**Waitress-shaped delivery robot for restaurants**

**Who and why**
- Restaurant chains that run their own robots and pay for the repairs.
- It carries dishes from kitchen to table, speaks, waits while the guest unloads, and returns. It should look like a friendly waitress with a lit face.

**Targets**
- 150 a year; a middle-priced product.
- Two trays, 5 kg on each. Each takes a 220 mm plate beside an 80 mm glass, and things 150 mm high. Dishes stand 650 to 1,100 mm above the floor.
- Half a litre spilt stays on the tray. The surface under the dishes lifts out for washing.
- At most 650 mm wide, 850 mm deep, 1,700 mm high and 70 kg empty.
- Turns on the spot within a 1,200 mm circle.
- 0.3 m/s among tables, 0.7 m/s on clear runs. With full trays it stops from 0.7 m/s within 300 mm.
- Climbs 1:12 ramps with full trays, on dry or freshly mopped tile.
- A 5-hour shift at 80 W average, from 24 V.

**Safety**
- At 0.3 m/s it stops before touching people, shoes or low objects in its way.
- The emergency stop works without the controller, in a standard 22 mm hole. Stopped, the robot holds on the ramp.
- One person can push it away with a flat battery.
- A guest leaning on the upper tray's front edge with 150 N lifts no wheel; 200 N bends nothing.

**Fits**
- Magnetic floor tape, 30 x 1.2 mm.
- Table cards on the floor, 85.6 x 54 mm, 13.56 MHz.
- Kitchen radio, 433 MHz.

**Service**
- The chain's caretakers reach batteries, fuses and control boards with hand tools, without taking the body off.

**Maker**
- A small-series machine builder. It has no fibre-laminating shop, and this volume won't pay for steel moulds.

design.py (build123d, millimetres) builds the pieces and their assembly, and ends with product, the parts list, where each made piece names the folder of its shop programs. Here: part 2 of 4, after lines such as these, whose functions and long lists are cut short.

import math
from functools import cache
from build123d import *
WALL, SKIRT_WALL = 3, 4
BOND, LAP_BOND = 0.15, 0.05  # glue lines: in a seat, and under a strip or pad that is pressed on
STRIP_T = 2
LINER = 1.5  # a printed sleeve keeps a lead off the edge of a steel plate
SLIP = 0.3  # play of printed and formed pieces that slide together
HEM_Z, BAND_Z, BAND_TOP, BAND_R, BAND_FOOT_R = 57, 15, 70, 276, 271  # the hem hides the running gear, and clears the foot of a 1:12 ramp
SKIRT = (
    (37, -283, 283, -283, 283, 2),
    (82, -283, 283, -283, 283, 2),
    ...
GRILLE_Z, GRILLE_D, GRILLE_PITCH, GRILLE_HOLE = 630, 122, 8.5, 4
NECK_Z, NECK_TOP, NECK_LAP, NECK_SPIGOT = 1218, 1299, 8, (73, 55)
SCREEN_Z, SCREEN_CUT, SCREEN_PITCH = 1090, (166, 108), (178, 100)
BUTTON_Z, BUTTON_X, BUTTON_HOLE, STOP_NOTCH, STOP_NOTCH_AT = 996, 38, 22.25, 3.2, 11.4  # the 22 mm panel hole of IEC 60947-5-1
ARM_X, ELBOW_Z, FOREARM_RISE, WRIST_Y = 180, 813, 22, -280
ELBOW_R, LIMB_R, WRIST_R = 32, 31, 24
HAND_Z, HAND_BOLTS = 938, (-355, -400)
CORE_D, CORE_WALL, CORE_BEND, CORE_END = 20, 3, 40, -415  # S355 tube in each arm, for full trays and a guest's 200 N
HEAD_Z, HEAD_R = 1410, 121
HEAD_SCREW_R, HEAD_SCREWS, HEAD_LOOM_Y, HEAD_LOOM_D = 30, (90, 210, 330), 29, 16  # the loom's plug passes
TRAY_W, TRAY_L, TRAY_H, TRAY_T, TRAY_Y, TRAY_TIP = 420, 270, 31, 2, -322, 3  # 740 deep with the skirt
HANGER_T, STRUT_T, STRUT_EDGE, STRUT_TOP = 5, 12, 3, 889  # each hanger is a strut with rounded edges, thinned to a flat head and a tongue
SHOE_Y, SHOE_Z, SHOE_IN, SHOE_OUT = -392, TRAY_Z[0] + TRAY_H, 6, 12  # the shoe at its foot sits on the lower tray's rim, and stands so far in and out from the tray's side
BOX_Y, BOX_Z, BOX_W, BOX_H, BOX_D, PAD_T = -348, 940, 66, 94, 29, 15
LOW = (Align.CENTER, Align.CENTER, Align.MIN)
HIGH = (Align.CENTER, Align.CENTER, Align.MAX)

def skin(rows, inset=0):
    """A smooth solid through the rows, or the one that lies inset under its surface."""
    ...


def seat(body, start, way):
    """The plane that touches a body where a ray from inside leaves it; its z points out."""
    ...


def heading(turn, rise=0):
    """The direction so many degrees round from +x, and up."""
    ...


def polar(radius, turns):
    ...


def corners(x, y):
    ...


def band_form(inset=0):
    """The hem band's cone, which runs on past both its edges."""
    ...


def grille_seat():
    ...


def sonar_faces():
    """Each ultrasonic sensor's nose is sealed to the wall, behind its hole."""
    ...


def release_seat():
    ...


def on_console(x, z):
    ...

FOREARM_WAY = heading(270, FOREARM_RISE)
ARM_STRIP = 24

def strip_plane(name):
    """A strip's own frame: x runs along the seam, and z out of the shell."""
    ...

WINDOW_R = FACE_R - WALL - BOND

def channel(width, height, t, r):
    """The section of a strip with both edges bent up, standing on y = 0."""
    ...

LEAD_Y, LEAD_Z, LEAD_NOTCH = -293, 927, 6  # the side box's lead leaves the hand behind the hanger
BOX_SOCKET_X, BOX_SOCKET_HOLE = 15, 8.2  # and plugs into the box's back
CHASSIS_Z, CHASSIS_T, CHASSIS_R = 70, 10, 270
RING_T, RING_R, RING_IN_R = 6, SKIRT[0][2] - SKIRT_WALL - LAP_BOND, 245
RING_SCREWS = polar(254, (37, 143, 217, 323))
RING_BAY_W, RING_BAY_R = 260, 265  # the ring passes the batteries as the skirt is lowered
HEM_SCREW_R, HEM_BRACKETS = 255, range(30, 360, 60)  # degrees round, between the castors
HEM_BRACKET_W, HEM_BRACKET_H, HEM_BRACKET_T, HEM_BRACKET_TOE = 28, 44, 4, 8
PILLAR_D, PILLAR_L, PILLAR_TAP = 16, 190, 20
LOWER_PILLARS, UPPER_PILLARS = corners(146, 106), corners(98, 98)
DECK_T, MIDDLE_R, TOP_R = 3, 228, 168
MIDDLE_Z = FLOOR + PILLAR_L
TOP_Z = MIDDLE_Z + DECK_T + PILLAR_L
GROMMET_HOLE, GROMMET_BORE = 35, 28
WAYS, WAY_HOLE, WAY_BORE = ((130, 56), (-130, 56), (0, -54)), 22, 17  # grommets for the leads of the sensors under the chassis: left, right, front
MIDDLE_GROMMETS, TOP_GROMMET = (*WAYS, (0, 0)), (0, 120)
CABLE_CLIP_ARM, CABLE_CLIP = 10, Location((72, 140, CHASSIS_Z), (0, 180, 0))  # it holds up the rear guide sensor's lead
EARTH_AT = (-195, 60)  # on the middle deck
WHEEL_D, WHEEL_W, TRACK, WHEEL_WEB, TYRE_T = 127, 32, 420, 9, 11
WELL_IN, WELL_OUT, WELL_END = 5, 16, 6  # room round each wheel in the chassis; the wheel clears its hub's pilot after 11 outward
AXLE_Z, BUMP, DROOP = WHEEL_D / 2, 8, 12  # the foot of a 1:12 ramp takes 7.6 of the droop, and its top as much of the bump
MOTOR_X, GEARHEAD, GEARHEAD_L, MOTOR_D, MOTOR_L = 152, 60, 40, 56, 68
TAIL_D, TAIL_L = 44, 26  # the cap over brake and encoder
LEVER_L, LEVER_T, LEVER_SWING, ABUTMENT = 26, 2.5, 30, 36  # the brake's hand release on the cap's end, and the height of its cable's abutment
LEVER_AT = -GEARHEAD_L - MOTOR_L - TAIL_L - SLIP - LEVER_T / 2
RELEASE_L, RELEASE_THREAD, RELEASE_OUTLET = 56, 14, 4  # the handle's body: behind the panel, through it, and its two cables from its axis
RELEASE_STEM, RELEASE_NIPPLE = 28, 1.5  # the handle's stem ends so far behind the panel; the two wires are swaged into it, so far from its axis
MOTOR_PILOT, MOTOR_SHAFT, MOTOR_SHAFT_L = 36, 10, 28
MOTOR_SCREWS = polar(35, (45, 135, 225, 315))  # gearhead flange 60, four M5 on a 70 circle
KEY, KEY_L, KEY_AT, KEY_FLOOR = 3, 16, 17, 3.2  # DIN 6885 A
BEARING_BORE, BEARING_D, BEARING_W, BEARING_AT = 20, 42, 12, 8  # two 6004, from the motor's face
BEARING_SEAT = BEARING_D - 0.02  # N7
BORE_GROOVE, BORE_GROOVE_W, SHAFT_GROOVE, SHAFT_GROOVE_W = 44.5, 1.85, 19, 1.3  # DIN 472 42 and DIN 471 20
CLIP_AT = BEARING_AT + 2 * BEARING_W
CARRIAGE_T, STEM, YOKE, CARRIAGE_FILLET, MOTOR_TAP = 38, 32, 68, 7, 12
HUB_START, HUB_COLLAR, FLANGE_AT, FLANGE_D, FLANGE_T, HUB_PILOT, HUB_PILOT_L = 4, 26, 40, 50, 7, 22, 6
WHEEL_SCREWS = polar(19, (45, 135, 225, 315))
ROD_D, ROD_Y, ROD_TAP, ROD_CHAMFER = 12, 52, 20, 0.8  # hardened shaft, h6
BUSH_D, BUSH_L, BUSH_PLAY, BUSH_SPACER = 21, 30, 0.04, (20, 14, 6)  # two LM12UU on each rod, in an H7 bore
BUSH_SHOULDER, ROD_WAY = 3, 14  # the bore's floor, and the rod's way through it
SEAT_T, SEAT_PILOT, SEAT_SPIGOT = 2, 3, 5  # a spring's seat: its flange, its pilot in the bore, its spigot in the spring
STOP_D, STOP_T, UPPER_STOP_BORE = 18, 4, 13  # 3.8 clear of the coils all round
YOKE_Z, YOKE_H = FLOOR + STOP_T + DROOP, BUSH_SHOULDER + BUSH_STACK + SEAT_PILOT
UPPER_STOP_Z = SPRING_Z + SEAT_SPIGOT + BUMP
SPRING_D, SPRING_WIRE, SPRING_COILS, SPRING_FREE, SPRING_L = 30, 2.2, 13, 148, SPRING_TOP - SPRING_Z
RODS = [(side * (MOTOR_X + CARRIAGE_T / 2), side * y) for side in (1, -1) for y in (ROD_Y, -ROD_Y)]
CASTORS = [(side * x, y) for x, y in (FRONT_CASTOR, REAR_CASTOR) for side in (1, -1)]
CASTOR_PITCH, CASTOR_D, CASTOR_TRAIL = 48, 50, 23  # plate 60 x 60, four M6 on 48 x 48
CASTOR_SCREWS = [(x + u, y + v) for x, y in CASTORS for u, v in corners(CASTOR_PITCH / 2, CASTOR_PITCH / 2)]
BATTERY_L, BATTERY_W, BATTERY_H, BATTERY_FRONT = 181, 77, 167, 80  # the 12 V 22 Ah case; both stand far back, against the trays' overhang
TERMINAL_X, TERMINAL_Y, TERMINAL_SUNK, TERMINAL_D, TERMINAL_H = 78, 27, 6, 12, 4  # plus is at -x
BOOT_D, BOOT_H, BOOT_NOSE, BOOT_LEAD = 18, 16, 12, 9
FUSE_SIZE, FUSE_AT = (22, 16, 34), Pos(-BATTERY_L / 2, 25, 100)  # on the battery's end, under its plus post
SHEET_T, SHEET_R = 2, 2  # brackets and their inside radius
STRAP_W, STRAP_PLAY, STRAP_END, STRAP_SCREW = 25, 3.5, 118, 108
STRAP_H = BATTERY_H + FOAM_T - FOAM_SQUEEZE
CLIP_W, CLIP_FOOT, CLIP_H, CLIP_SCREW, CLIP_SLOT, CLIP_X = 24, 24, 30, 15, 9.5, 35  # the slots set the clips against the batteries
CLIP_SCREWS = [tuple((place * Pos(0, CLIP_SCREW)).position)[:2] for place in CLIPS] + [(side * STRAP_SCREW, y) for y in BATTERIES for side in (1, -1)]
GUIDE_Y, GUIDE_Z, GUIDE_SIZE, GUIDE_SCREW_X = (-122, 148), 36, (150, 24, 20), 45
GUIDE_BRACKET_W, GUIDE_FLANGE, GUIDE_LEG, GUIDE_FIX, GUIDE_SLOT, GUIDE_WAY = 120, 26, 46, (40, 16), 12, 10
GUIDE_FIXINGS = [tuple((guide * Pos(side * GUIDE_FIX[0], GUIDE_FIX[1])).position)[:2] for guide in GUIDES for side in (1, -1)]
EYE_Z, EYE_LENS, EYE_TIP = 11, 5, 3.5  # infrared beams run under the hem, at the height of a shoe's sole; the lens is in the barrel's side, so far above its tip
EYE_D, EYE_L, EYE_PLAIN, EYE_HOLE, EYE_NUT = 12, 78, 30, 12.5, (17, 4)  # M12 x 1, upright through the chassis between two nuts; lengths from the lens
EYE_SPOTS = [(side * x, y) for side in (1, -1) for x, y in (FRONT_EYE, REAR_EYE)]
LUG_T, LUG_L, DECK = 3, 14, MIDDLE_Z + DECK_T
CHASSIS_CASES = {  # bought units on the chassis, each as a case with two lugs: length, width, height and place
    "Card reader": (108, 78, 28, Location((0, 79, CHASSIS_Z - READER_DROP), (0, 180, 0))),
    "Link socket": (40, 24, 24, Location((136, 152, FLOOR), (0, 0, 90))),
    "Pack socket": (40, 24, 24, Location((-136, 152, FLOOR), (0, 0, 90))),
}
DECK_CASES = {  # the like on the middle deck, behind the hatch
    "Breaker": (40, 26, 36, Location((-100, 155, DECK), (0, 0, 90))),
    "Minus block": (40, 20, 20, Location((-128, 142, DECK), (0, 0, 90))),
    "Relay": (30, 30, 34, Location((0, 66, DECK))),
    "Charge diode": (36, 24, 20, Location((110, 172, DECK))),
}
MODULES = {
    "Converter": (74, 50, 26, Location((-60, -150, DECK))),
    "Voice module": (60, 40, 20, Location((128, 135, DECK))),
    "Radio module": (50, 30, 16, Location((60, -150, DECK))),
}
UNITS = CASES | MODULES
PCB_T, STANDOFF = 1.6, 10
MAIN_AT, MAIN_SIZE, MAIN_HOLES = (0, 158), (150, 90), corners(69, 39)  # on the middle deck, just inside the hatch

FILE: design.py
MAIN_PLUGS = {
    "supply": (-52, 39), "charger": (-30, 38), "sonar": (50, 38),
    "right driver": (-49, -38), "converter": (-24, -38), "front guide": (-8, -38), "relay": (6, -38), "left driver": (49, -38),
    "voice": (68, 20), "left eyes": (68, 0), "rear guide": (68, -20), "radio": (-68, 20), "right eyes": (-68, 0), "reader": (-68, -20),
    "loom": (40, -14),
}
DRIVERS, DRIVER_SIZE, DRIVER_HOLES = ((75, 0), (-75, 0)), (70, 50), corners(30, 20)
DRIVER_PLUGS = {"supply": (-15, 19), "motor": (-15, -19), "tail": (11, -19), "control": (11, 19)}
FACE_Y, FACE_SIZE, FACE_CORNER, FACE_HOLES, FACE_PLUG, EAR_PLUG_X = -72, (160, 134), 64, corners(50, 43), (0, 44), 18  # it comes out under the crown
EYE_LAMPS = [(side * x, z) for side in (1, -1) for x, z in ((17, -8), (24, -2), (32, 4), (40, 4), (48, -2), (55, -8))]
MOUTH_LAMPS = [(x, -52 + abs(x) / 2) for x in range(-27, 28, 9)]
POST_D = 8

MAST, MAST_WALL, MAST_CORNER, SHOULDER_Z, BAR_L = 30, 2, 4, 1132, 180
BLOCK, BLOCK_CORNER, BLOCK_START, BLOCK_END, BLOCK_SCREWS, BLOCK_TAP = 25, 2.5, 18, 196, (35, 72), 16
MAST_Y = (BLOCK - MAST) / 2 + MAST_WALL  # the blocks are drawn against the bar's back wall
PLATE_T, FOOT_W, FOOT_BOLTS, CAP_R = 6, 170, corners(70, 70), 43
SHIM_T = 2  # chosen from 0.5 to 4 at assembly, so that the neck just meets the torso
BAR_HOLE, WASHER = 8, (17, 6.4, 3)  # each arm is set against the torso by 1 either way
TIE_W, TIE_T, LOOM_D, LOOM_TIE_Z, HEAD_LEAD_D, LEAD_TIE_Z = 4.8, 1.3, 10, (622, 802, 972), 5, 1172
MAST_Z, CAP_Z = TOP_Z + DECK_T + PLATE_T, NECK_TOP - WALL - SHIM_T - PLATE_T
MAST_L, NECK_POST_L = SHOULDER_Z - MAST / 2 - MAST_Z, CAP_Z - SHOULDER_Z - MAST / 2
JUNCTION_Z, JUNCTION_SIZE, JUNCTION_PILOT = 1074, (44, 44, 26), 2.3  # on the mast's back, in the screen's opening
JUNCTION_PLACE = Location(Plane((0, MAST_Y + MAST / 2, JUNCTION_Z), x_dir=(0, 0, 1), z_dir=(0, 1, 0)))
JUNCTION_SOCKETS = {  # each mouth: its middle, the way that it faces, its size, and where its coding rib stands, so that no plug enters another's; x is up, and y to the robot's left
    "loom": ((-22, 0, 13), (-1, 0, 0), (11, 22), 6),
    "head": ((22, 0, 13), (1, 0, 0), (15, 17), -3),
    "screen": ((0, 0, 26), (0, 0, 1), (16, 15), 3),
    "stop": ((-10, -22, 13), (0, -1, 0), (17, 13), -2),
    "power": ((-10, 22, 13), (0, 1, 0), (18, 11), 2),
    "left arm": ((10, 22, 13), (0, 1, 0), (20, 9), -2),
    "right arm": ((10, -22, 13), (0, -1, 0), (20, 9), 2),
}
SOCKET_DEPTH, SOCKET_RIB = 4, (3, 2)
CORE_TOP = SHOULDER_Z + BLOCK / 2 - 2 - ELBOW_Z
CORE_KNEE = FOREARM_WAY * ((HAND_Z - ELBOW_Z) / FOREARM_WAY.Z)
NUT_BAR_D, NUT_BAR_L = 13, 70  # in the end of each core, against its upper wall
NUT_BAR_HOLES = [y - CORE_END for y in HAND_BOLTS]
FORMER_T, FORMER_AT = 6, (112, 92)  # up the upper arm, and along the forearm
BOSS_D, BOSS_L, BOSS_PILOT = 12, 12, 2.8  # for a 3.5 tapping screw
BAFFLE_D, BAFFLE_BACK, SPEAKER_UP, SPEAKER_PITCH, SPEAKER_CUT = 134, 30, 16, 63, 71
SPEAKER_SCREWS = [(x, SPEAKER_UP + y) for x, y in corners(SPEAKER_PITCH / 2, SPEAKER_PITCH / 2)]
SONAR_D, SONAR_L, SONAR_NOSE, SONAR_WAY = 12, 16, (8, 3), 8
HOLDERS, HOLDER_D, HOLDER_BORE = ((325, 552), (10, 495), (50, 440)), 16, 8  # degrees round and height: they lead the skirt's leads along its wall to the hatch


def lugs(length, place):
    """Where the two screws of a bought case stand."""
    return [place * Pos(side * (length + LUG_L) / 2, 0, LUG_T) for side in (1, -1)]


def unit_holes(*names):
    return [tuple(lug.position)[:2] for name in names for lug in lugs(UNITS[name][0], UNITS[name][3])]


def shifted(spots, by):
    return [(x + by[0], y + by[1]) for x, y in spots]


CABLE_CLIP_SCREW = tuple((CABLE_CLIP * Pos(CABLE_CLIP_ARM, 0)).position)[:2]
CHASSIS_TAPS = {6: CASTOR_SCREWS, 5: CLIP_SCREWS + polar(HEM_SCREW_R, HEM_BRACKETS), 4: [*GUIDE_FIXINGS, *unit_holes(*CHASSIS_CASES), CABLE_CLIP_SCREW]}
CHASSIS_HOLES = {EYE_HOLE: EYE_SPOTS, 9: LOWER_PILLARS, 6.6: RODS + RING_SCREWS}
MIDDLE_TAPS = {4: [*unit_holes(*DECK_CASES), EARTH_AT], 3: unit_holes(*MODULES) + shifted(MAIN_HOLES, MAIN_AT) + [spot for at in DRIVERS for spot in shifted(DRIVER_HOLES, at)]}


def cut_circles(*tables):
    """Cuts holes in the sketch that is being drawn; a table gives the spots for each diameter."""
    add([Pos(*spot) * Face(Wire.make_circle(d / 2)) for table in tables for d, spots in table.items() for spot in spots], mode=Mode.SUBTRACT)


# ---------------------------------------------------------------- chassis and decks
def drive_opening():
    """Each wheel draws off its hub outward, each motor inward, and both come out below."""
    inner, outer = (TRACK - WHEEL_W) / 2 - WELL_IN, (TRACK + WHEEL_W) / 2 + WELL_OUT
    with BuildSketch() as opening:
        Rectangle(2 * inner, 2 * (STEM + 4))
        with Locations(((inner + outer) / 2, 0), (-(inner + outer) / 2, 0)):
            Rectangle(outer - inner, WHEEL_D + 2 * WELL_END)
        fillet(opening.vertices(), 5)
    return opening.sketch


def make_chassis():
    with BuildPart() as plate:
        with BuildSketch():
            Circle(CHASSIS_R)
            add(drive_opening(), mode=Mode.SUBTRACT)
            cut_circles(CHASSIS_TAPS, CHASSIS_HOLES, {WAY_HOLE: WAYS})
        extrude(amount=CHASSIS_T)
    return plate.part


def disc(radius, thickness, *tables):
    with BuildPart() as plate:
        with BuildSketch():
            Circle(radius)
            cut_circles(*tables)
        extrude(amount=thickness)
    return plate.part


def make_middle_deck():
    return disc(MIDDLE_R, DECK_T, MIDDLE_TAPS, {9: LOWER_PILLARS + UPPER_PILLARS, 6.6: RODS, GROMMET_HOLE: MIDDLE_GROMMETS})


def make_top_deck():
    return disc(TOP_R, DECK_T, {9: UPPER_PILLARS + FOOT_BOLTS, GROMMET_HOLE: [TOP_GROMMET]})


def make_skirt_ring():
    """Cut back behind the batteries, and over the corners of the wheels' wells."""
    with BuildSketch() as bay:
        Rectangle(RING_BAY_W, RING_R, align=(Align.CENTER, Align.MIN))
        Circle(RING_BAY_R, mode=Mode.INTERSECT)
        fillet(bay.vertices(), RING_T)
    with BuildPart() as plate:
        with BuildSketch():
            Circle(RING_R)
            cut_circles({6: RING_SCREWS, 2 * RING_IN_R: [(0, 0)]})
            add(bay.sketch, mode=Mode.SUBTRACT)
            add(drive_opening(), mode=Mode.SUBTRACT)
        extrude(amount=RING_T)
    return plate.part


def turned(*profile):
    """A round piece from its half section: radius, height."""
    with BuildPart() as piece:
        with BuildSketch(Plane.XZ):
            Polygon(*profile, align=None)
        revolve(axis=Axis.Z)
    return piece.part


def tapped_end(size, depth, pitch):
    """Half section of a blind tapped hole, from the drill's point to its mouth at height 0."""
    core = (size - pitch) / 2
    return [(0, depth + 4 * pitch + 0.6 * core), (core, depth + 4 * pitch), (core, depth), (size / 2, depth), (size / 2, 0)]


def make_pillar():
    end, r = tapped_end(8, PILLAR_TAP, 1.25), PILLAR_D / 2
    half = [*end, (r - 0.5, 0), (r, 0.5)]
    return turned(*half, *[(x, PILLAR_L - z) for x, z in reversed(half)])


def make_guide_rod():
    end, r = tapped_end(6, ROD_TAP, 1), ROD_D / 2
    half = [*end, (r - ROD_CHAMFER, 0), (r, ROD_CHAMFER)]
    return turned(*half, *[(x, PILLAR_L - z) for x, z in reversed(half)])


def tube(outside, inside, length):
    with BuildPart() as piece:
        Cylinder(outside / 2, length, align=LOW)
        Hole(inside / 2)
    return piece.part


def make_spring():
    return tube(SPRING_D, SPRING_D - 2 * SPRING_WIRE, SPRING_L)


SPIGOT_R = SPRING_D / 2 - SPRING_WIRE - SLIP
SEAT_RIM = ((SPRING_D / 2, 0), (SPRING_D / 2, SEAT_T), (SPIGOT_R, SEAT_T), (SPIGOT_R, SEAT_T + SPRING_WIRE), (SPIGOT_R - 1, SEAT_T + SEAT_SPIGOT))


def make_spring_seat():
    """From the yoke's top: it centres the spring, which holds it down on the ball bushes."""
    way, pilot = ROD_WAY / 2, BUSH_D / 2 - SLIP
    return turned((way, -SEAT_PILOT), (pilot - 0.5, -SEAT_PILOT), (pilot, 0.5 - SEAT_PILOT), (pilot, 0), *SEAT_RIM, (way, SEAT_T + SEAT_SPIGOT))


def make_stop_sleeve():
    """From the middle deck's underside: it centres the spring's top, and carries the upper stop."""
    bore, length = ROD_D / 2 + SLIP, MIDDLE_Z - UPPER_STOP_Z - STOP_T
    return turned((bore, 0), *SEAT_RIM, (STOP_D / 2, SEAT_T + SEAT_SPIGOT), (STOP_D / 2, length), (bore + 0.3, length), (bore, length - 0.3))


def angle_bracket(width, foot, height):
    """A bent angle: its foot runs to +y, its leg stands on y = 0."""
    with BuildPart() as angle:
        extrude(Plane.YZ * Pos(foot, 0) * channel(2 * foot, height, SHEET_T, SHEET_R), amount=width / 2, both=True)
        split(bisect_by=Plane.XZ.offset(-foot))
    return angle.part


def clip_slot():
    with BuildSketch() as slot:
        with Locations((0, CLIP_SCREW)):
            SlotOverall(CLIP_SLOT, 5.5, rotation=90)
    return slot.sketch


def make_battery_clip():
    with BuildPart() as clip:
        add(angle_bracket(CLIP_W, CLIP_FOOT, CLIP_H))
        extrude(clip_slot(), amount=SHEET_T, mode=Mode.SUBTRACT)
    return clip.part


def guide_slots():
    """They set the sensor's height; its lead passes between them."""
    with BuildSketch() as slots:
        with Locations((0, CHASSIS_Z - GUIDE_Z)):
            Circle(GUIDE_WAY / 2)
            with Locations((GUIDE_SCREW_X, 0), (-GUIDE_SCREW_X, 0)):
                SlotOverall(GUIDE_SLOT, 4.5, rotation=90)
    return slots.sketch


def make_guide_bracket():
    """Aluminium, which leaves the tape's field alone."""
    with BuildPart() as bracket:
        add(angle_bracket(GUIDE_BRACKET_W, GUIDE_FLANGE, GUIDE_LEG))
        with Locations([(side * GUIDE_FIX[0], GUIDE_FIX[1]) for side in (1, -1)]):
            Hole(2.25)
        extrude(Plane.XZ * guide_slots(), amount=SHEET_T, dir=(0, 1, 0), mode=Mode.SUBTRACT)
    return bracket.part


STRAP_LEG = BATTERY_L / 2 + STRAP_PLAY  # inside of each leg


def make_battery_strap():
    outside, top = STRAP_LEG + SHEET_T, STRAP_H + SHEET_T
    with BuildPart() as strap:
        with BuildSketch(Plane.XZ) as section:
            Polygon((0, STRAP_H), (STRAP_LEG, STRAP_H), (STRAP_LEG, 0), (STRAP_END, 0), (STRAP_END, SHEET_T), (outside, SHEET_T), (outside, top), (0, top), align=None)
            for spots, radius in ((((STRAP_LEG, STRAP_H), (outside, SHEET_T)), SHEET_R), (((STRAP_LEG, 0), (outside, top)), SHEET_R + SHEET_T)):
                fillet([v for v in section.vertices() if (round(v.X, 3), round(v.Y, 3)) in spots], radius)
            mirror(about=Plane.YZ)
        extrude(amount=STRAP_W / 2, both=True)
        with Locations((STRAP_SCREW, 0), (-STRAP_SCREW, 0)):
            Hole(2.75)
    return strap.part


# ---------------------------------------------------------------- drive; z runs outward from the motor's face, y up
YOKE_LOW = YOKE_Z - AXLE_Z
YOKE_TOP = YOKE_LOW + YOKE_H


def carriage_outline():
    with BuildSketch() as outline:
        Polygon((-STEM, -STEM), (STEM, -STEM), (STEM, YOKE_LOW), (YOKE, YOKE_LOW), (YOKE, YOKE_TOP), (-YOKE, YOKE_TOP), (-YOKE, YOKE_LOW), (-STEM, YOKE_LOW), align=None)
        fillet(outline.vertices().filter_by(lambda v: v.Y > 0 and abs(v.X) < STEM + 1), CARRIAGE_FILLET)
        fillet(outline.vertices().filter_by(lambda v: v.Y < 0 or abs(v.X) > YOKE - 1), 3)
    return outline.sketch


def make_carriage():
    r, groove, pilot = BEARING_SEAT / 2, BORE_GROOVE / 2, MOTOR_PILOT / 2
    with BuildPart() as carriage:
        extrude(carriage_outline(), amount=CARRIAGE_T)
        add(turned((0, 0), (pilot + 0.5, 0), (pilot, 0.5), (pilot, BEARING_AT), (r, BEARING_AT), (r, CLIP_AT), (groove, CLIP_AT), (groove, CLIP_AT + BORE_GROOVE_W), (r, CLIP_AT + BORE_GROOVE_W), (r, CARRIAGE_T - 0.8), (r + 0.8, CARRIAGE_T), (0, CARRIAGE_T)), mode=Mode.SUBTRACT)
        with Locations(MOTOR_SCREWS):
            add(turned(*tapped_end(5, MOTOR_TAP, 0.8), (0, 0)), mode=Mode.SUBTRACT)
        with Locations([Location((x, YOKE_LOW, CARRIAGE_T / 2), (-90, 0, 0)) for x in (ROD_Y, -ROD_Y)]):
            bush, way = BUSH_D / 2, ROD_WAY / 2
            add(turned((0, 0), (way, 0), (way, BUSH_SHOULDER), (bush, BUSH_SHOULDER), (bush, YOKE_H - 0.5), (bush + 0.5, YOKE_H), (0, YOKE_H)), mode=Mode.SUBTRACT)
    return carriage.part


HUB_FACE = FLANGE_AT + FLANGE_T
HUB_END = HUB_FACE + HUB_PILOT_L
HUB_SEAT, HUB_PILOT_FIT, KEYWAY_TO = BEARING_BORE + 0.01, 0.04, 6.4  # the seat is k6


def make_hub():
    bore, seat, groove, flange, pilot = MOTOR_SHAFT / 2, HUB_SEAT / 2, SHAFT_GROOVE / 2, FLANGE_D / 2, (HUB_PILOT - HUB_PILOT_FIT) / 2
    with BuildPart() as hub:
        add(turned(
            (bore, HUB_START + 0.5), (bore + 0.5, HUB_START), (seat - 0.5, HUB_START), (seat, HUB_START + 0.5),
            (seat, BEARING_AT - SHAFT_GROOVE_W), (groove, BEARING_AT - SHAFT_GROOVE_W), (groove, BEARING_AT), (seat, BEARING_AT),
            (seat, CLIP_AT), (HUB_COLLAR / 2, CLIP_AT), (HUB_COLLAR / 2, FLANGE_AT), (flange - 0.5, FLANGE_AT), (flange, FLANGE_AT + 0.5),
            (flange, HUB_FACE - 0.5), (flange - 0.5, HUB_FACE), (pilot, HUB_FACE), (pilot, HUB_END - 0.8), (pilot - 0.8, HUB_END), (bore, HUB_END)))
        with Locations((KEYWAY_TO / 2, 0)):
            Box(KEYWAY_TO, KEY, HUB_END, align=LOW, mode=Mode.SUBTRACT)
        with Locations(WHEEL_SCREWS):
            Hole(2.5)
    return hub.part


def make_gear_motor():
    with BuildPart() as motor:
        with BuildSketch():
            RectangleRounded(GEARHEAD, GEARHEAD, 4)
            cut_circles({5.4: MOTOR_SCREWS})
        extrude(amount=-GEARHEAD_L)
        tail, pilot = -GEARHEAD_L - MOTOR_L, MOTOR_PILOT / 2 - 0.02
        add(turned((0, 3), (pilot - 0.5, 3), (pilot, 2.5), (pilot, 0), (MOTOR_D / 2, -GEARHEAD_L), (MOTOR_D / 2, tail + 2), (MOTOR_D / 2 - 2, tail), (TAIL_D / 2, tail), (TAIL_D / 2, tail - TAIL_L), (0, tail - TAIL_L)))
        add(turned((0, -12), (12.1, -12), (12.1, -7), (MOTOR_SHAFT / 2 + 0.03, -7), (MOTOR_SHAFT / 2 + 0.03, 3), (0, 3)), mode=Mode.SUBTRACT)  # room of the planet carrier
        with Locations((0, MOTOR_D / 2, tail + 12), (0, TAIL_D / 2, tail - TAIL_L / 2)):  # sockets of the motor, and of brake and encoder
            Box(14, 12, 10)
        with BuildSketch(Plane.XY.offset(tail - TAIL_L)):  # arm and abutment for the release cable
            Polygon((8, 8), (18, 8), (18, ABUTMENT - 6), (LEVER_L + 4, ABUTMENT - 6), (LEVER_L + 4, ABUTMENT), (8, ABUTMENT), align=None)
        extrude(amount=2)
        with Locations(Location((LEVER_L, ABUTMENT, LEVER_AT), (-90, 0, 0))):
            Box(8, 7, 4, align=HIGH)
            Cylinder(1, 4, align=HIGH, mode=Mode.SUBTRACT)
        with Locations((0, 0, LEVER_AT)):
            Cylinder(4.05, 7.05, align=LOW, mode=Mode.SUBTRACT)
    return motor.part


def make_brake_lever():
    """From the middle of its blade; its cam in the brake lifts the armature and opens the interlock switch."""
    with BuildPart() as lever:
        with BuildSketch():
            Circle(8)
            with Locations((LEVER_L / 2, 0)):
                SlotCenterToCenter(LEVER_L, 8)
            cut_circles({3: [(LEVER_L, 0)]})
        extrude(amount=LEVER_T / 2, both=True)
        Cylinder(4, 7, align=LOW)
    return lever.part


def key_shape():
    with BuildPart() as key:
        with BuildSketch(Plane.YZ.offset(KEY_FLOOR)):
            with Locations((0, KEY_AT)):
                SlotOverall(KEY_L, KEY, rotation=90)
        extrude(amount=KEY)
    return key.part


def make_motor_shaft():
    r = MOTOR_SHAFT / 2 - 0.01
    with BuildPart() as shaft:
        add(turned((0, -11.95), (12, -11.95), (12, -7.05), (r, -7.05), (r, MOTOR_SHAFT_L - 0.5), (r - 0.5, MOTOR_SHAFT_L), (0, MOTOR_SHAFT_L)))
        add(key_shape(), mode=Mode.SUBTRACT)
    return shaft.part


WHEEL_IN = TRACK / 2 - WHEEL_W / 2 - MOTOR_X
RIM_R = WHEEL_D / 2 - TYRE_T


def make_wheel_centre():
    out, web = WHEEL_IN + WHEEL_W, HUB_FACE + WHEEL_WEB
    with BuildPart() as centre:
        add(turned((HUB_PILOT / 2, HUB_FACE), (RIM_R - 8, HUB_FACE), (RIM_R - 5, WHEEL_IN), (RIM_R, WHEEL_IN), (RIM_R, out), (RIM_R - 4, out), (RIM_R - 7, web), (HUB_PILOT / 2, web)))
        with Locations(WHEEL_SCREWS):
            Hole(2.75)
        with PolarLocations(35, 6):
            Hole(7)
    return centre.part


def make_tyre():
    with BuildPart() as tyre:
        with Locations((0, 0, WHEEL_IN)):
            Cylinder(WHEEL_D / 2, WHEEL_W, align=LOW)
        fillet(tyre.edges().filter_by(GeomType.CIRCLE), 5)
        Hole(RIM_R)
    return tyre.part


def make_bush():
    """LM12UU; its seals lie a little inside its ends."""
    with BuildPart() as bush:
        Cylinder(BUSH_D / 2, BUSH_L, align=LOW)
        chamfer(bush.edges().filter_by(GeomType.CIRCLE), 0.4)
        with Locations((0, 0, 0), (0, 0, BUSH_L)):
            Cylinder(8.7, 1.2, mode=Mode.SUBTRACT)
        Hole((ROD_D + BUSH_PLAY) / 2)
    return bush.part


def make_shaft_circlip():
    """DIN 471 20 x 1.2"""
    r = SHAFT_GROOVE / 2
    with BuildPart() as clip:
        with BuildSketch():
            with Locations((0, 0.5)):
                Circle(r + 2.1)
            with Locations((0, -r - 1)):
                RectangleRounded(11.6, 5, 1.5)
                Rectangle(3.6, 8, mode=Mode.SUBTRACT)
            cut_circles({2 * r: [(0, 0)], 2: [(3.8, -r - 1.3), (-3.8, -r - 1.3)]})
        extrude(amount=1.2)
    return clip.part


def make_bore_circlip():
    """DIN 472 42 x 1.75"""
    r = BORE_GROOVE / 2
    with BuildPart() as clip:
        with BuildSketch():
            Circle(r)
            with Locations((0, -0.8)):
                Circle(r - 3.3, mode=Mode.SUBTRACT)
            with Locations((0, 3.7 - r)):
                RectangleRounded(18, 5.6, 2)
                Rectangle(7.1, 12, mode=Mode.SUBTRACT)
            Circle(r, mode=Mode.INTERSECT)
            cut_circles({2.5: [(6, 4.2 - r), (-6, 4.2 - r)]})
        extrude(amount=1.75)
    return clip.part


# ---------------------------------------------------------------- castor, from the top of its plate; the wheel trails at -x
CASTOR_AXLE = Location((-CASTOR_TRAIL, 0, CASTOR_D / 2 - CHASSIS_Z), (90, 0, 0))


def make_castor_plate():
    with BuildPart() as plate:
        with BuildSketch():
            RectangleRounded(60, 60, 5)
            cut_circles({6.2: corners(CASTOR_PITCH / 2, CASTOR_PITCH / 2)})
        extrude(amount=-2)
        add(turned((0, -2), (14.4, -2), (18.4, -5.8), (4, -5.8), (4, -12.2), (5.8, -12.2), (3.6, -14), (0, -14)))  # upper race and king pin
    return plate.part


def make_castor_fork():
    with BuildPart() as fork:
        with BuildSketch(Plane.YZ):
            with Locations((0, -80)):
                RectangleRounded(29, 140, 5)
                RectangleRounded(25, 136, 3, mode=Mode.SUBTRACT)
        extrude(amount=CASTOR_D, both=True)
        with BuildSketch(Plane.XZ):
            Polygon((20, -10), (-20, -10), (-CASTOR_TRAIL - 8, -44), (-CASTOR_TRAIL - 5, -52), (4 - CASTOR_TRAIL, -52), (20, -18), align=None)
        extrude(amount=CASTOR_D, both=True, mode=Mode.INTERSECT)
        add(turned((0, -10), (20, -10), (18.4, -6), (0, -6)))  # lower race
        Cylinder(4.1, 30, mode=Mode.SUBTRACT)
        with Locations(CASTOR_AXLE):  # axle bolt and its nut
            Cylinder(3, 30)
            for z in (14.5, -18.5):
                with Locations((0, 0, z)):
                    add(hexagon(10, 4))
    return fork.part


def make_castor_wheel():
    with BuildPart() as wheel:
        with Locations(CASTOR_AXLE):
            Cylinder(CASTOR_D / 2, 20)
        fillet(wheel.edges().filter_by(GeomType.CIRCLE), 3.2)
        with Locations(CASTOR_AXLE):
            with Locations((0, 0, 10), (0, 0, -10)):
                Cylinder(17, 8, mode=Mode.SUBTRACT)
            Cylinder(7.4, 24.6)
            Cylinder(3.1, 30, mode=Mode.SUBTRACT)
    return wheel.part


# ---------------------------------------------------------------- mast and arm cores
def square_tube(length):
    with BuildPart() as piece:
        with BuildSketch():
            RectangleRounded(MAST, MAST, MAST_CORNER)
            RectangleRounded(MAST - 2 * MAST_WALL, MAST - 2 * MAST_WALL, MAST_CORNER - MAST_WALL, mode=Mode.SUBTRACT)
        extrude(amount=length)
    return piece.part


JUNCTION_HOLES = [lug.position.Z - MAST_Z for lug in lugs(JUNCTION_SIZE[0], JUNCTION_PLACE)]
BAR_HOLES = [BAR_L / 2 + side * x for side in (1, -1) for x in BLOCK_SCREWS]
VENT_D, VENT_AT = 4, 40


def wall_holes(length, side, holes):
    """A square tube with holes (height, diameter) in its wall on that side of y."""
    with BuildPart() as piece:
        add(square_tube(length))
        for z, d in holes:
            with Locations(Location((0, 0, z), (-90 * side, 0, 0))):
                Cylinder(d / 2, MAST, align=LOW, mode=Mode.SUBTRACT)
    return piece.part


def make_mast():
    return wall_holes(MAST_L, 1, [(z, JUNCTION_PILOT) for z in JUNCTION_HOLES] + [(VENT_AT, VENT_D)])


def make_shoulder_bar():
    return wall_holes(BAR_L, 1, [(z, BAR_HOLE) for z in BAR_HOLES])


def make_neck_post():
    return wall_holes(NECK_POST_L, -1, [(VENT_AT, VENT_D)])


def make_mast_foot():
    with BuildPart() as foot:
        with BuildSketch():
            RectangleRounded(FOOT_W, FOOT_W, 12)
            cut_circles({9: FOOT_BOLTS})
        extrude(amount=PLATE_T)
    return foot.part


def make_mast_cap():
    return disc(CAP_R, PLATE_T, {5: polar(HEAD_SCREW_R, HEAD_SCREWS), HEAD_LOOM_D + 2 * LINER: [(0, -HEAD_LOOM_Y)]})


def make_neck_shim():
    return disc(CAP_R, SHIM_T, {5.5: polar(HEAD_SCREW_R, HEAD_SCREWS), HEAD_LOOM_D + 2 * LINER: [(0, -HEAD_LOOM_Y)]})


CORE_SOCKET = 20.25


def make_shoulder_block():
    """Along x from the robot's middle; it slides into the shoulder bar."""
    with BuildPart() as block:
        with BuildSketch(Plane.YZ.offset(BLOCK_START)):
            RectangleRounded(BLOCK, BLOCK, BLOCK_CORNER)
        extrude(amount=BLOCK_END - BLOCK_START)
        with Locations((ARM_X, 0)):
            Hole(CORE_SOCKET / 2)
        with Locations([Location((x, BLOCK / 2, 0), (90, 0, 0)) for x in BLOCK_SCREWS]):
            add(turned(*tapped_end(6, BLOCK_TAP, 1), (0, 0)), mode=Mode.SUBTRACT)
    return block.part


def make_arm_core():
    """About the elbow's centre."""
    with BuildPart() as core:
        with BuildLine():
            FilletPolyline((0, 0, CORE_TOP), (0, 0, 0), CORE_KNEE, (0, CORE_END, CORE_KNEE.Z), radius=CORE_BEND)
        with BuildSketch(Plane.XY.offset(CORE_TOP)):
            Circle(CORE_D / 2)
            Circle(CORE_D / 2 - CORE_WALL, mode=Mode.SUBTRACT)
        sweep()
        with Locations([(0, y, CORE_KNEE.Z) for y in HAND_BOLTS]):
            Cylinder(2.75, CORE_D, align=LOW, mode=Mode.SUBTRACT)
    return core.part


def make_nut_bar():
    """Along y from the core's end; the tray's bolts go into it."""
    with BuildPart() as bar:
        with BuildSketch(Plane.XZ):
            Circle(NUT_BAR_D / 2)
        extrude(amount=-NUT_BAR_L)
        with Locations([(0, y) for y in NUT_BAR_HOLES]):
            Hole(2.5)
    return bar.part


def make_arm_former():
    """Holds the arm's shells on the core; its mouth is the way for the side box's lead, and the seams' strips pass its flats."""
    r, flat = CORE_D / 2 + BOND, math.sqrt((LIMB_R - WALL - STRIP_T) ** 2 - (ARM_STRIP / 2) ** 2) - 2 * SLIP
    with BuildPart() as former:
        with BuildSketch():
            Circle(LIMB_R - WALL - BOND)
            Rectangle(2 * LIMB_R, 2 * flat, mode=Mode.INTERSECT)
            Circle(r, mode=Mode.SUBTRACT)
            Rectangle(LIMB_R, 2 * r, align=(Align.MIN, Align.CENTER), mode=Mode.SUBTRACT)
        extrude(amount=FORMER_T)
    return former.part


# ---------------------------------------------------------------- printed mounts, bonded inside the shells
def make_screw_boss():
    """Its face is domed, to lie in the head as well as in the skirt."""
    bore, rim = ((r, math.sqrt(WINDOW_R**2 - r**2) - WINDOW_R) for r in (BOSS_PILOT / 2, BOSS_D / 2))
    with BuildPart() as boss:
        with BuildSketch(Plane.XZ):
            with BuildLine():
                RadiusArc(bore, rim, WINDOW_R)
                Polyline(rim, (BOSS_D / 2, -BOSS_L), (BOSS_PILOT / 2, -BOSS_L), bore)
            make_face()
        revolve(axis=Axis.Z)
    return boss.part


def make_board_post():
    """Stands on the face board; its top fits the window, and falls away toward +x."""
    with BuildPart() as post:
        Cylinder(POST_D / 2, 30, align=LOW)
        with Locations((-math.hypot(*FACE_HOLES[0]), 0, FACE_Y)):
            Sphere(WINDOW_R - WALL - 0.1, rotation=(0, 0, 180), mode=Mode.INTERSECT)
        Cylinder(1.15, 11, align=LOW, mode=Mode.SUBTRACT)
    return post.part


def make_hem_bracket():
    """From its screw under the chassis, with +x outward: a foot, a pad for the band's glue and two gussets."""
    t, reach = HEM_BRACKET_T, BAND_R - HEM_SCREW_R
    outside, inside = (Pos(-HEM_SCREW_R, 0, -CHASSIS_Z) * band_form(WALL + LAP_BOND + inset) for inset in (0, t))
    with BuildPart() as room:
        with Locations((0, 0, -t)):
            Box(2 * reach, HEM_BRACKET_W - 2 * t, HEM_BRACKET_H, align=HIGH)
        add(inside, mode=Mode.INTERSECT)
    with BuildPart() as bracket:
        with BuildSketch(Plane.XZ):
            Polygon((-HEM_BRACKET_TOE, 0), (-HEM_BRACKET_TOE, -t), (HEM_BRACKET_TOE, -HEM_BRACKET_H), (reach, -HEM_BRACKET_H), (reach, 0), align=None)
        extrude(amount=HEM_BRACKET_W / 2, both=True)
        add(outside, mode=Mode.INTERSECT)
        add(room.part, mode=Mode.SUBTRACT)
        Hole(2.75, t)
    return bracket.part


def make_baffle():
    """Behind the grille, for the loudspeaker; each ultrasonic sensor sits in a socket of its own."""
    faces = [grille_seat().location.inverse() * face.location for face in sonar_faces()]
    with BuildPart() as baffle:
        with Locations((0, 0, -BAFFLE_BACK)):
            Cylinder(BAFFLE_D / 2, BAFFLE_BACK + 5, align=LOW)
            with Locations((0, 0, WALL)):
                Cylinder(BAFFLE_D / 2 - WALL, BAFFLE_BACK + 5, align=LOW, mode=Mode.SUBTRACT)
        add(grille_seat().to_local_coords(skin(SKIRT, SKIRT_WALL + BOND)), mode=Mode.INTERSECT)
        with Locations([face * Pos(0, 0, -SONAR_NOSE[1]) for face in faces]):
            Cylinder(SONAR_D / 2 + 2, BAFFLE_BACK, align=HIGH)
        split(bisect_by=Plane.XY.offset(-BAFFLE_BACK))
        with Locations([(x, y, -BAFFLE_BACK) for x, y in SPEAKER_SCREWS]):
            Cylinder(4.5, 12, align=LOW)
            Cylinder(BOSS_PILOT / 2, 12, align=LOW, mode=Mode.SUBTRACT)
        with Locations((0, SPEAKER_UP, -BAFFLE_BACK)):
            Cylinder(SPEAKER_CUT / 2, WALL, align=LOW, mode=Mode.SUBTRACT)
        with Locations(faces):  # the sockets, and the ways for the sensors' leads
            Cylinder(SONAR_D / 2 + BOND, SONAR_L, align=HIGH, mode=Mode.SUBTRACT)
            Cylinder(SONAR_WAY / 2, 2 * BAFFLE_BACK, align=HIGH, mode=Mode.SUBTRACT)
    return baffle.part


# ---------------------------------------------------------------- circuit boards, bare
def board(size, corner, holes):
    with BuildPart() as pcb:
        with BuildSketch():
            RectangleRounded(*size, corner)
            cut_circles({3.2: holes})
        extrude(amount=PCB_T)
    return pcb.part


def make_main_board():
    return board(MAIN_SIZE, 3, MAIN_HOLES)


def make_driver_board():
    return board(DRIVER_SIZE, 3, DRIVER_HOLES)


def make_face_board():
    return board(FACE_SIZE, FACE_CORNER, FACE_HOLES)


# ---------------------------------------------------------------- bought units
def hexagon(flats, height):
    with BuildPart() as prism:
        with BuildSketch():
            RegularPolygon(flats / 2, 6, major_radius=False)
        extrude(amount=height)
    return prism.part


def rounded_box(length, width, height, corner):
    with BuildPart() as box:
        with BuildSketch():
            RectangleRounded(length, width, corner)
        extrude(amount=height)
    return box.part


def case_lugs(length, hole):
    with BuildPart() as plate:
        with BuildSketch():
            RectangleRounded(length + 2 * LUG_L, 16, 4)
            cut_circles({hole: [tuple(lug.position)[:2] for lug in lugs(length, Location())]})
        extrude(amount=LUG_T)
    return plate.part

def make_case(length, width, height, hole, aerial=0):
    """A potted case with a lug at each end and two terminals on top."""
    with BuildPart() as case:
        add(rounded_box(length, width, height - 4, 3))
        add(case_lugs(length, hole))
        with Locations((length / 4, 0, height - 4), (-length / 4, 0, height - 4)):
            Box(length / 3, width / 2, 4, align=LOW)
        if aerial:
            with Locations((0, width / 2 - 4, 0)):
                Cylinder(3, aerial, align=LOW)
    return case.part


def make_battery():
    with BuildPart() as battery:
        add(rounded_box(BATTERY_L, BATTERY_W, BATTERY_H, 4))
        chamfer(battery.faces().sort_by(Axis.Z)[-1].edges(), 1)
        with Locations([(side * TERMINAL_X, TERMINAL_Y, BATTERY_H) for side in (1, -1)]):  # M5 terminals in their wells
            Box(26, 24, 2 * TERMINAL_SUNK + 8, mode=Mode.SUBTRACT)
            with Locations((0, 0, -TERMINAL_SUNK)):
                Cylinder(TERMINAL_D / 2, TERMINAL_H, align=HIGH)
    return battery.part


def make_terminal_boot():
    """It grips the post, and covers lug and bolt; the lead leaves its nose toward +x."""
    with BuildPart() as boot:
        Cylinder(BOOT_D / 2, BOOT_H, align=LOW)
        fillet(boot.edges().sort_by(Axis.Z)[-1], 2)
        with Locations(Location((0, 0, BOOT_LEAD), (0, 90, 0))):
            Cylinder(4, BOOT_NOSE, align=LOW)
            Cylinder(2, BOOT_NOSE, align=LOW, mode=Mode.SUBTRACT)
        Cylinder((TERMINAL_D - SLIP) / 2, BOOT_H - 2, align=LOW, mode=Mode.SUBTRACT)
    return boot.part


def make_fuse_holder():
    """From its back, which is stuck on; its cap is toward -x, and its leads leave above and below."""
    depth, width, height = FUSE_SIZE
    with BuildPart() as holder:
        with BuildSketch(Plane.YZ):
            RectangleRounded(width, height, 3)
        extrude(amount=-depth)
        chamfer(holder.faces().sort_by(Axis.X)[0].edges(), 2)
    return holder.part


def make_junction_block():
    length, width, height = JUNCTION_SIZE
    with BuildPart() as block:
        add(rounded_box(length, width, height, 3))
        add(case_lugs(length, 3.4))
        for at, way, size, rib in JUNCTION_SOCKETS.values():
            with BuildSketch(Plane(at, x_dir=(way[2], 0, 1 - way[2]), z_dir=way)):
                Rectangle(*size)
                with Locations((size[0] / 2, rib)):
                    Rectangle(*SOCKET_RIB, align=(Align.MAX, Align.CENTER), mode=Mode.SUBTRACT)
            extrude(amount=-SOCKET_DEPTH, mode=Mode.SUBTRACT)
    return block.part


def make_guide_sensor():
    """In the frame of its bracket."""
    length, depth, height = GUIDE_SIZE
    with BuildPart() as sensor:
        with Locations((0, -depth / 2, CHASSIS_Z - GUIDE_Z)):
            Box(length, depth, height)
        chamfer(sensor.edges().filter_by(Axis.X), 1)
        with Locations([Location((side * GUIDE_SCREW_X, 0, CHASSIS_Z - GUIDE_Z), (90, 0, 0)) for side in (1, -1)]):
            Cylinder(2, 9, align=LOW, mode=Mode.SUBTRACT)
    return sensor.part


def make_grommet(outside, inside, panel):
    bore, hole, rim = inside / 2, outside / 2, outside / 2 + 3.5
    return turned((bore, -3), (hole - 0.5, -3), (hole + 1.2, 0), (hole, 0), (hole, panel), (rim, panel), (rim - 1, panel + 2), (bore, panel + 2))


CABLE_CLIP_T = 1.2
CABLE_CLIP_AXIS = 2 + CABLE_CLIP_T


def make_cable_clip():
    """A P-clip, drawn closed; the cable runs along y."""
    with BuildPart() as clip:
        with BuildSketch(Plane.XZ):
            Rectangle(CABLE_CLIP_ARM + 5, 2 * CABLE_CLIP_T, align=(Align.MIN, Align.MIN))
            with Locations((0, CABLE_CLIP_AXIS)):
                Circle(CABLE_CLIP_AXIS)
                Circle(2, mode=Mode.SUBTRACT)
        extrude(amount=5, both=True)
        with Locations((CABLE_CLIP_ARM, 0)):
            Hole(2.2)
    return clip.part


def make_cable_tie(d):
    """Round the mast and a cable of that diameter in front of it."""
    a = MAST / 2
    with BuildPart() as tie:
        with BuildSketch():
            Polygon((a, a), (-a, a), (-a, -a), (-0.4 * d, -a - d), (0.4 * d, -a - d), (a, -a), align=None)
            bundle = fillet(vertices().filter_by(lambda v: abs(v.X) > a - 1), MAST_CORNER)
            offset(amount=TIE_T)
            add(bundle, mode=Mode.SUBTRACT)
        extrude(amount=TIE_W / 2, both=True)
        with Locations((0, a + 2.8)):
            Box(8, 5.6, 7.9)
    return tie.part


HOLDER_AXIS = 3.6 + HOLDER_BORE / 2


def make_lead_holder():
    """Its foam pad is domed as the skirt presses it; the leads run along x."""
    with BuildPart() as holder:
        add(turned((0, 0), (HOLDER_D / 4, 0), (HOLDER_D / 2, -0.2), (HOLDER_D / 2, -3), (0, -3)))
        with BuildSketch(Plane.YZ):
            with Locations((0, -HOLDER_AXIS)):
                Circle(HOLDER_BORE / 2 + 1.2)
                Circle(HOLDER_BORE / 2, mode=Mode.SUBTRACT)
        extrude(amount=2.5, both=True)
    return holder.part


TAG_T, TAG_L = 0.8, 16


def make_earth_tag():
    """A crimped ring terminal; its barrel points to +y."""
    with BuildPart() as tag:
        with BuildSketch():
            Circle(4)
            Rectangle(3.6, TAG_L, align=(Align.CENTER, Align.MIN))
            Circle(2.15, mode=Mode.SUBTRACT)
        extrude(amount=TAG_T)
        with Locations((0, TAG_L - 4, 0)):
            Box(3.6, 8, 3.6, align=LOW)
    return tag.part


def make_loudspeaker():
    """From the front of its flange; the sound goes to +z."""
    with BuildPart() as speaker:
        with BuildSketch():
            RectangleRounded(78, 78, 8)
            cut_circles({4: corners(SPEAKER_PITCH / 2, SPEAKER_PITCH / 2)})
        extrude(amount=-3)
        add(turned((0, -3), (36, -3), (22, -23), (25, -23), (25, -37), (0, -37)))
        add(turned((0, 0), (34, 0), (11, -15), (0, -10)), mode=Mode.SUBTRACT)
    return speaker.part


def make_ear_speaker():
    return turned((0, -1), (16, 0), (20, 0), (20, -2.5), (11, -3.5), (11, -5.5), (0, -5.5))


def make_sonar():
    """From its nose, in which the horn opens to the size of a grille hole."""
    r, nose, step = SONAR_D / 2, SONAR_NOSE[0] / 2, SONAR_NOSE[1]
    return turned((0, -SONAR_L), (r - 0.5, -SONAR_L), (r, 0.5 - SONAR_L), (r, -step), (nose, -step), (nose, 0), (GRILLE_HOLE / 2, 0), (0.5, -step), (0, -step))


def make_hem_sensor():
    """From the height of its lens, which looks along +x; the lead leaves its top."""
    r, nose = EYE_D / 2, EYE_D / 2 - 1
    with BuildPart() as sensor:
        add(turned((0, -EYE_TIP), (nose - 0.5, -EYE_TIP), (nose, 0.5 - EYE_TIP), (nose, EYE_PLAIN - 1), (r, EYE_PLAIN), (r, EYE_L - 1), (r - 1, EYE_L), (0, EYE_L)), rotation=(0, 0, 180))
        with Locations(Location((nose - 1, 0, 0), (0, 90, 0))):
            Cylinder(EYE_LENS / 2, r, align=LOW, mode=Mode.SUBTRACT)
    return sensor.part


def make_charge_socket():
    """GX16, from the back of the panel; its three contacts are sleeves, deep in the insulator."""
    with BuildPart() as socket:
        add(turned((0, -7.5), (8, -7.5), (8, -2.5), (9.5, -2.5), (9.5, 0), (8, 0), (8, 11.5), (6.6, 11.5), (6.6, 2), (5.6, 2), (5.6, 11), (0, 11)))
        with Locations((0, 0, 2)):
            with PolarLocations(3.4, 3):
                Cylinder(1.1, 9, align=LOW, mode=Mode.SUBTRACT)
    return socket.part


def make_release_body():
    """From the back of the panel; the two cables leave its far end."""
    with BuildPart() as body:
        add(turned((0, -RELEASE_L), (9, -RELEASE_L), (9, 0), (5, 0), (5, RELEASE_THREAD), (3.05, RELEASE_THREAD), (3.05, -RELEASE_STEM), (6, -RELEASE_STEM), (6, 3 - RELEASE_L), (0, 3 - RELEASE_L)))
        with Locations([(side * RELEASE_OUTLET, 0, -RELEASE_L) for side in (1, -1)]):
            Cylinder(1.25, 3, align=LOW, mode=Mode.SUBTRACT)
    return body.part


def make_release_handle():
    """In its body's frame. Pulled, it frees both brakes, and a twist locks it there."""
    grip = RELEASE_THREAD + 20
    with BuildPart() as handle:
        with Locations(Location((0, 0, grip), (0, 90, 0))):
            Cylinder(7, 56)
        fillet(handle.edges().filter_by(GeomType.CIRCLE), 4)
        add(turned((0, -RELEASE_STEM), (3, -RELEASE_STEM), (3, RELEASE_THREAD), (6, RELEASE_THREAD), (6, grip), (0, grip)))
    return handle.part


BOX_SOCKET_L, BOX_SOCKET_BACK, BOX_PLUG_ARM = 9, 8, 12


def make_box_socket():
    """M8 to IEC 61076-2-104, from the front of the panel."""
    return turned((0, -BOX_SOCKET_BACK), (4, -BOX_SOCKET_BACK), (4, 0), (5.5, 0), (5.5, 3), (4, 3), (4, BOX_SOCKET_L), (0, BOX_SOCKET_L))


def make_box_plug():
    """The angled plug on the arm's lead, in its socket's frame; the lead leaves toward -x."""
    bend = LEAD_Y - BOX_Y - BOX_W / 2
    with BuildPart() as plug:
        add(turned((4, 4), (5, 4), (5, 12), (4.5, 12), (4.5, bend + 3), (3, bend + 4.5), (0, bend + 4.5), (0, BOX_SOCKET_L), (4, BOX_SOCKET_L)))
        with Locations(Location((0, 0, bend), (0, -90, 0))):
            Cylinder(3, BOX_PLUG_ARM, align=LOW)
    return plug.part


SCREEN_BEZEL = 4


def make_screen():
    with BuildPart() as screen:
        with BuildSketch():
            RectangleRounded(190, 122, 6)
            cut_circles({4: corners(SCREEN_PITCH[0] / 2, SCREEN_PITCH[1] / 2)})
        extrude(amount=SCREEN_BEZEL)
        with BuildSketch():
            RectangleRounded(SCREEN_CUT[0] - 1.5, SCREEN_CUT[1] - 1.5, 6)
        extrude(amount=-26)
        with Locations((0, 0, SCREEN_BEZEL)):
            Box(154, 86, 2, align=HIGH, mode=Mode.SUBTRACT)
    return screen.part


def make_screen_glass():
    with BuildPart() as glass:
        with Locations((0, 0, SCREEN_BEZEL - 2)):
            Box(154, 86, 1.5, align=LOW)
    return glass.part


def make_stop_body():
    with BuildPart() as body:
        add(turned((0, -13), (11, -13), (11, 0), (14.75, 0), (14.75, 11), (0, 11)))
        with Locations((0, STOP_NOTCH_AT)):  # lug against turning
            Cylinder(STOP_NOTCH / 2 - 0.1, WALL - 0.2, align=HIGH)
    return body.part


def make_stop_head():
    return turned((0, 11), (9, 11), (9, 20), (19, 22), (20, 24), (20, 33), (17, 37), (9, 39), (0, 39))


def make_stop_contacts():
    """The fixing ring with its two contact blocks."""
    with BuildPart() as contacts:
        add(turned((11, -WALL), (14.5, -WALL), (14.5, -17), (0, -17), (0, -13.5), (11, -13.5)))
        with Locations((0, 0, -17)):
            Box(38, 20, 30, align=HIGH)
    return contacts.part


def make_power_button():
    return turned((0, -37), (7, -37), (7, -30), (9.5, -30), (9.5, -16), (11, -16), (11, 0), (12.5, 0), (12.5, 1.2), (11.5, 2.2), (9.5, 2.2), (9.5, 1.5), (8.5, 1.5), (8.5, 2.5), (0, 2.5))


# ---------------------------------------------------------------- fasteners, from the face that bears on the work
def headed(d, length, head, key, depth, tip=None):
    """A screw; head: its half section from the rim up; key: the hexagon socket, or 0 for a cross recess."""
    top = head[-1][1]
    with BuildPart() as screw:
        add(turned((0, -length), *(tip or [(0.38 * d, -length), (d / 2, 0.12 * d - length)]), (d / 2, 0), *head, (0, top)))
        with Locations((0, 0, top - depth)):
            if key:
                add(hexagon(key, depth), mode=Mode.SUBTRACT)
            else:
                for turn in (0, 90):
                    Box(0.9 * d, 0.2 * d, depth, rotation=(0, 0, turn), align=LOW, mode=Mode.SUBTRACT)
    return screw.part


def make_cap_screw(d, length):
    """ISO 4762"""
    r, key = {4: (3.5, 3), 5: (4.25, 4), 6: (5, 5), 8: (6.5, 6)}[d]
    return headed(d, length, [(r, 0), (r, 0.9 * d), (0.9 * r, d)], key, 0.55 * d)


def make_button_screw(d, length):
    """ISO 7380"""
    r, key, top = 0.95 * d, {4: 2.5, 5: 3}[d], 0.55 * d
    return headed(d, length, [(r, 0), (r, 0.15 * top), (0.9 * r, 0.4 * top), (0.68 * r, 0.76 * top), (0.4 * r, top)], key, 0.6 * top)


def make_pan_screw(d, length, tapping=False):
    """ISO 7045, or a pan-head tapping screw"""
    r, top = 0.94 * d, 0.8 * d
    return headed(d, length, [(r, 0), (r, 0.45 * top), (0.6 * r, top)], 0, 0.55 * top, [(0.1 * d, -length), (d / 2, 0.8 * d - length)] if tapping else None)


def make_nut(d, flats, height, collar=0, dome=0):
    """A hexagon nut, with a nylon collar or a dome."""
    with BuildPart() as nut:
        add(hexagon(flats, height))
        r = 0.475 * flats
        if collar:
            add(turned((0, height), (r, height), (0.85 * r, height + collar), (0, height + collar)))
        if dome:
            with Locations((0, 0, height)):
                Cylinder(r, dome - r, align=LOW)
            with Locations((0, 0, height + dome - r)):
                Sphere(r, arc_size1=0, align=LOW)
        Cylinder(d / 2, height + (2 if dome else collar), align=LOW, mode=Mode.SUBTRACT)
    return nut.part


def make_insert():
    """Heat-set, M4 x 6"""
    return turned((2, 0), (2.5, 0), (2.5, -6), (2, -6))


def make_standoff(d=3, flats=5.5, length=STANDOFF, stud=6, tap=7):
    with BuildPart() as standoff:
        add(hexagon(flats, length))
        Cylinder(d / 2, stud, align=HIGH)
        with Locations((0, 0, length)):
            Cylinder(d / 2, tap, align=HIGH, mode=Mode.SUBTRACT)
    return standoff.part


# ---------------------------------------------------------------- places
SIDES = (1, -1)  # left, right
UP, DOWN, BACK, FRONT = Vector(0, 0, 1), Vector(0, 0, -1), Vector(0, 1, 0), Vector(0, -1, 0)
FLIP = Rot(180, 0, 0)
AXLES = [Rot(0, 0, 90 - 90 * side) * Location(Plane((MOTOR_X, 0, AXLE_Z), x_dir=(0, 1, 0), z_dir=(1, 0, 0))) for side in SIDES]
LEVERS = [axle * Location((0, 0, LEVER_AT), (0, 0, -LEVER_SWING / 2)) for axle in AXLES]
CASTOR_PLACES = [Location((x, y, CHASSIS_Z), (0, 0, -90)) for x, y in CASTORS]
BOARDS = [(MAIN_AT, MAIN_HOLES), *((at, DRIVER_HOLES) for at in DRIVERS)]
HEAD = Pos(0, 0, HEAD_Z)
FACE = Location(Plane((0, FACE_Y + PCB_T, HEAD_Z), x_dir=(1, 0, 0), z_dir=FRONT))
ELBOWS = [Pos(side * ARM_X, 0, ELBOW_Z) for side in SIDES]
HANGER_X = TRAY_W / 2 + HANGER_T
SHOES = [Location(Plane((side * TRAY_W / 2, SHOE_Y, SHOE_Z), x_dir=(0, side, 0), z_dir=(side, 0, 0))) for side in SIDES]
SCREEN = on_console(0, SCREEN_Z).location
BOX_SOCKETS = [Location(Plane((side * (HANGER_X + BOX_SOCKET_X), BOX_Y + BOX_W / 2, LEAD_Z), x_dir=(side, 0, 0), z_dir=BACK)) for side in SIDES]
TIES = {"Loom tie-1": "Mast-1", "Loom tie-2": "Mast-1", "Loom tie-3": "Mast-1", "Lead tie-1": "Neck post-1"}


def strip_place(name, other_hand=False):
    """Where a strip lies; the mirrored one lies opposite, end for end."""
    plane = strip_plane(name)
    return Rot(0, 0, 180) * plane.location * Rot(0, 0, 180) if other_hand else plane.location


@cache
def holder_seats():
    return [seat(skin(SKIRT, SKIRT_WALL), (0, 0, z), heading(turn)) for turn, z in HOLDERS]


def release_place():
    return release_seat().offset(-SKIRT_WALL - 0.2).location


def outward(side, x, y, z):
    """A place on that side whose z points away from the robot's middle."""
    return Location((side * x, y, z), (0, 90 * side, 0))


def turned_to(side):
    return Rot(0, 0, 90 - 90 * side)


def level(spots, z):
    return [Pos(x, y, z) for x, y in spots]


def off(planes, distance):
    return [plane.offset(distance).location for plane in planes]


def each(places, piece, within=Location()):
    return [place * within * piece for place in places]


def names(piece, first, last=None):
    return [f"{piece}-{k}" for k in range(first, (last or first) + 1)]


def nth(piece, k, count):
    """The copies that belong to the k-th unit, when each has count of them."""
    return names(piece, k * count + 1, (k + 1) * count)


# ---------------------------------------------------------------- cables
def cable(d, colour, *stops, start="frame", ends=()):
    """Stops are x, y, z and perhaps a direction; a cable leaves its first stop upward and reaches its last downward unless they say otherwise.
    start and ends: the bodies of the first stop and of the last ones; the rest are on the frame."""
    points = [Vector(*stop[:3]) for stop in stops]
    ways = [UP, *((b - p).normalized() + (p - a).normalized() for a, p, b in zip(points, points[1:], points[2:])), DOWN]
    ways = [Vector(stop[3]) if len(stop) > 3 else way for stop, way in zip(stops, ways)]
    bodies = [start, *["frame"] * (len(stops) - 1 - len(ends)), *ends]
    return {"d": d, "finish": f"{colour} rubber", "through": [[body, [round(v, 1) for v in p], [round(v, 3) for v in way.normalized()]] for body, p, way in zip(bodies, points, ways)]}


def through(spot, z, x=0, y=0):
    """Two stops that lead a cable straight up through a plate whose underside is at z."""
    return [(spot[0] + x, spot[1] + y, z + rise, UP) for rise in (-12, 16)]


def terminal(name, k, along=0, across=0):
    length, _, height, place = UNITS[name]
    return tuple((place * Pos(k * length / 4 + along, across, height)).position)


def main_plug(name, x=0, y=0):
    (u, v), (du, dv) = MAIN_AT, MAIN_PLUGS[name]
    return u + du + x, v + dv + y, DECK + STANDOFF + PCB_T


def driver_plug(k, name, x=0):
    (u, v), (du, dv) = DRIVERS[k], DRIVER_PLUGS[name]
    return u + du + x, v + dv, DECK + STANDOFF + PCB_T


def mouth(point, facing, sign=-1):
    """A stop at the side of a screw terminal that faces that way along y; the cable goes in, or with sign 1 comes out."""
    return point[0], point[1] + 5 * facing, point[2] + 5, (0, facing * sign, 0)


def on(place, x=0, y=0, z=0, way=(0, 0, 1)):
    """A stop in a piece's own frame."""
    return *(place * Pos(x, y, z)).position, (place * Pos(*way)).position - place.position


def junction(name, sign=1):
    """A stop in a socket of the junction block; the cable comes out, or with sign -1 goes in."""
    at, way = (Vector(v) for v in JUNCTION_SOCKETS[name][:2])
    return on(JUNCTION_PLACE, *(at - way * SOCKET_DEPTH), way * sign)
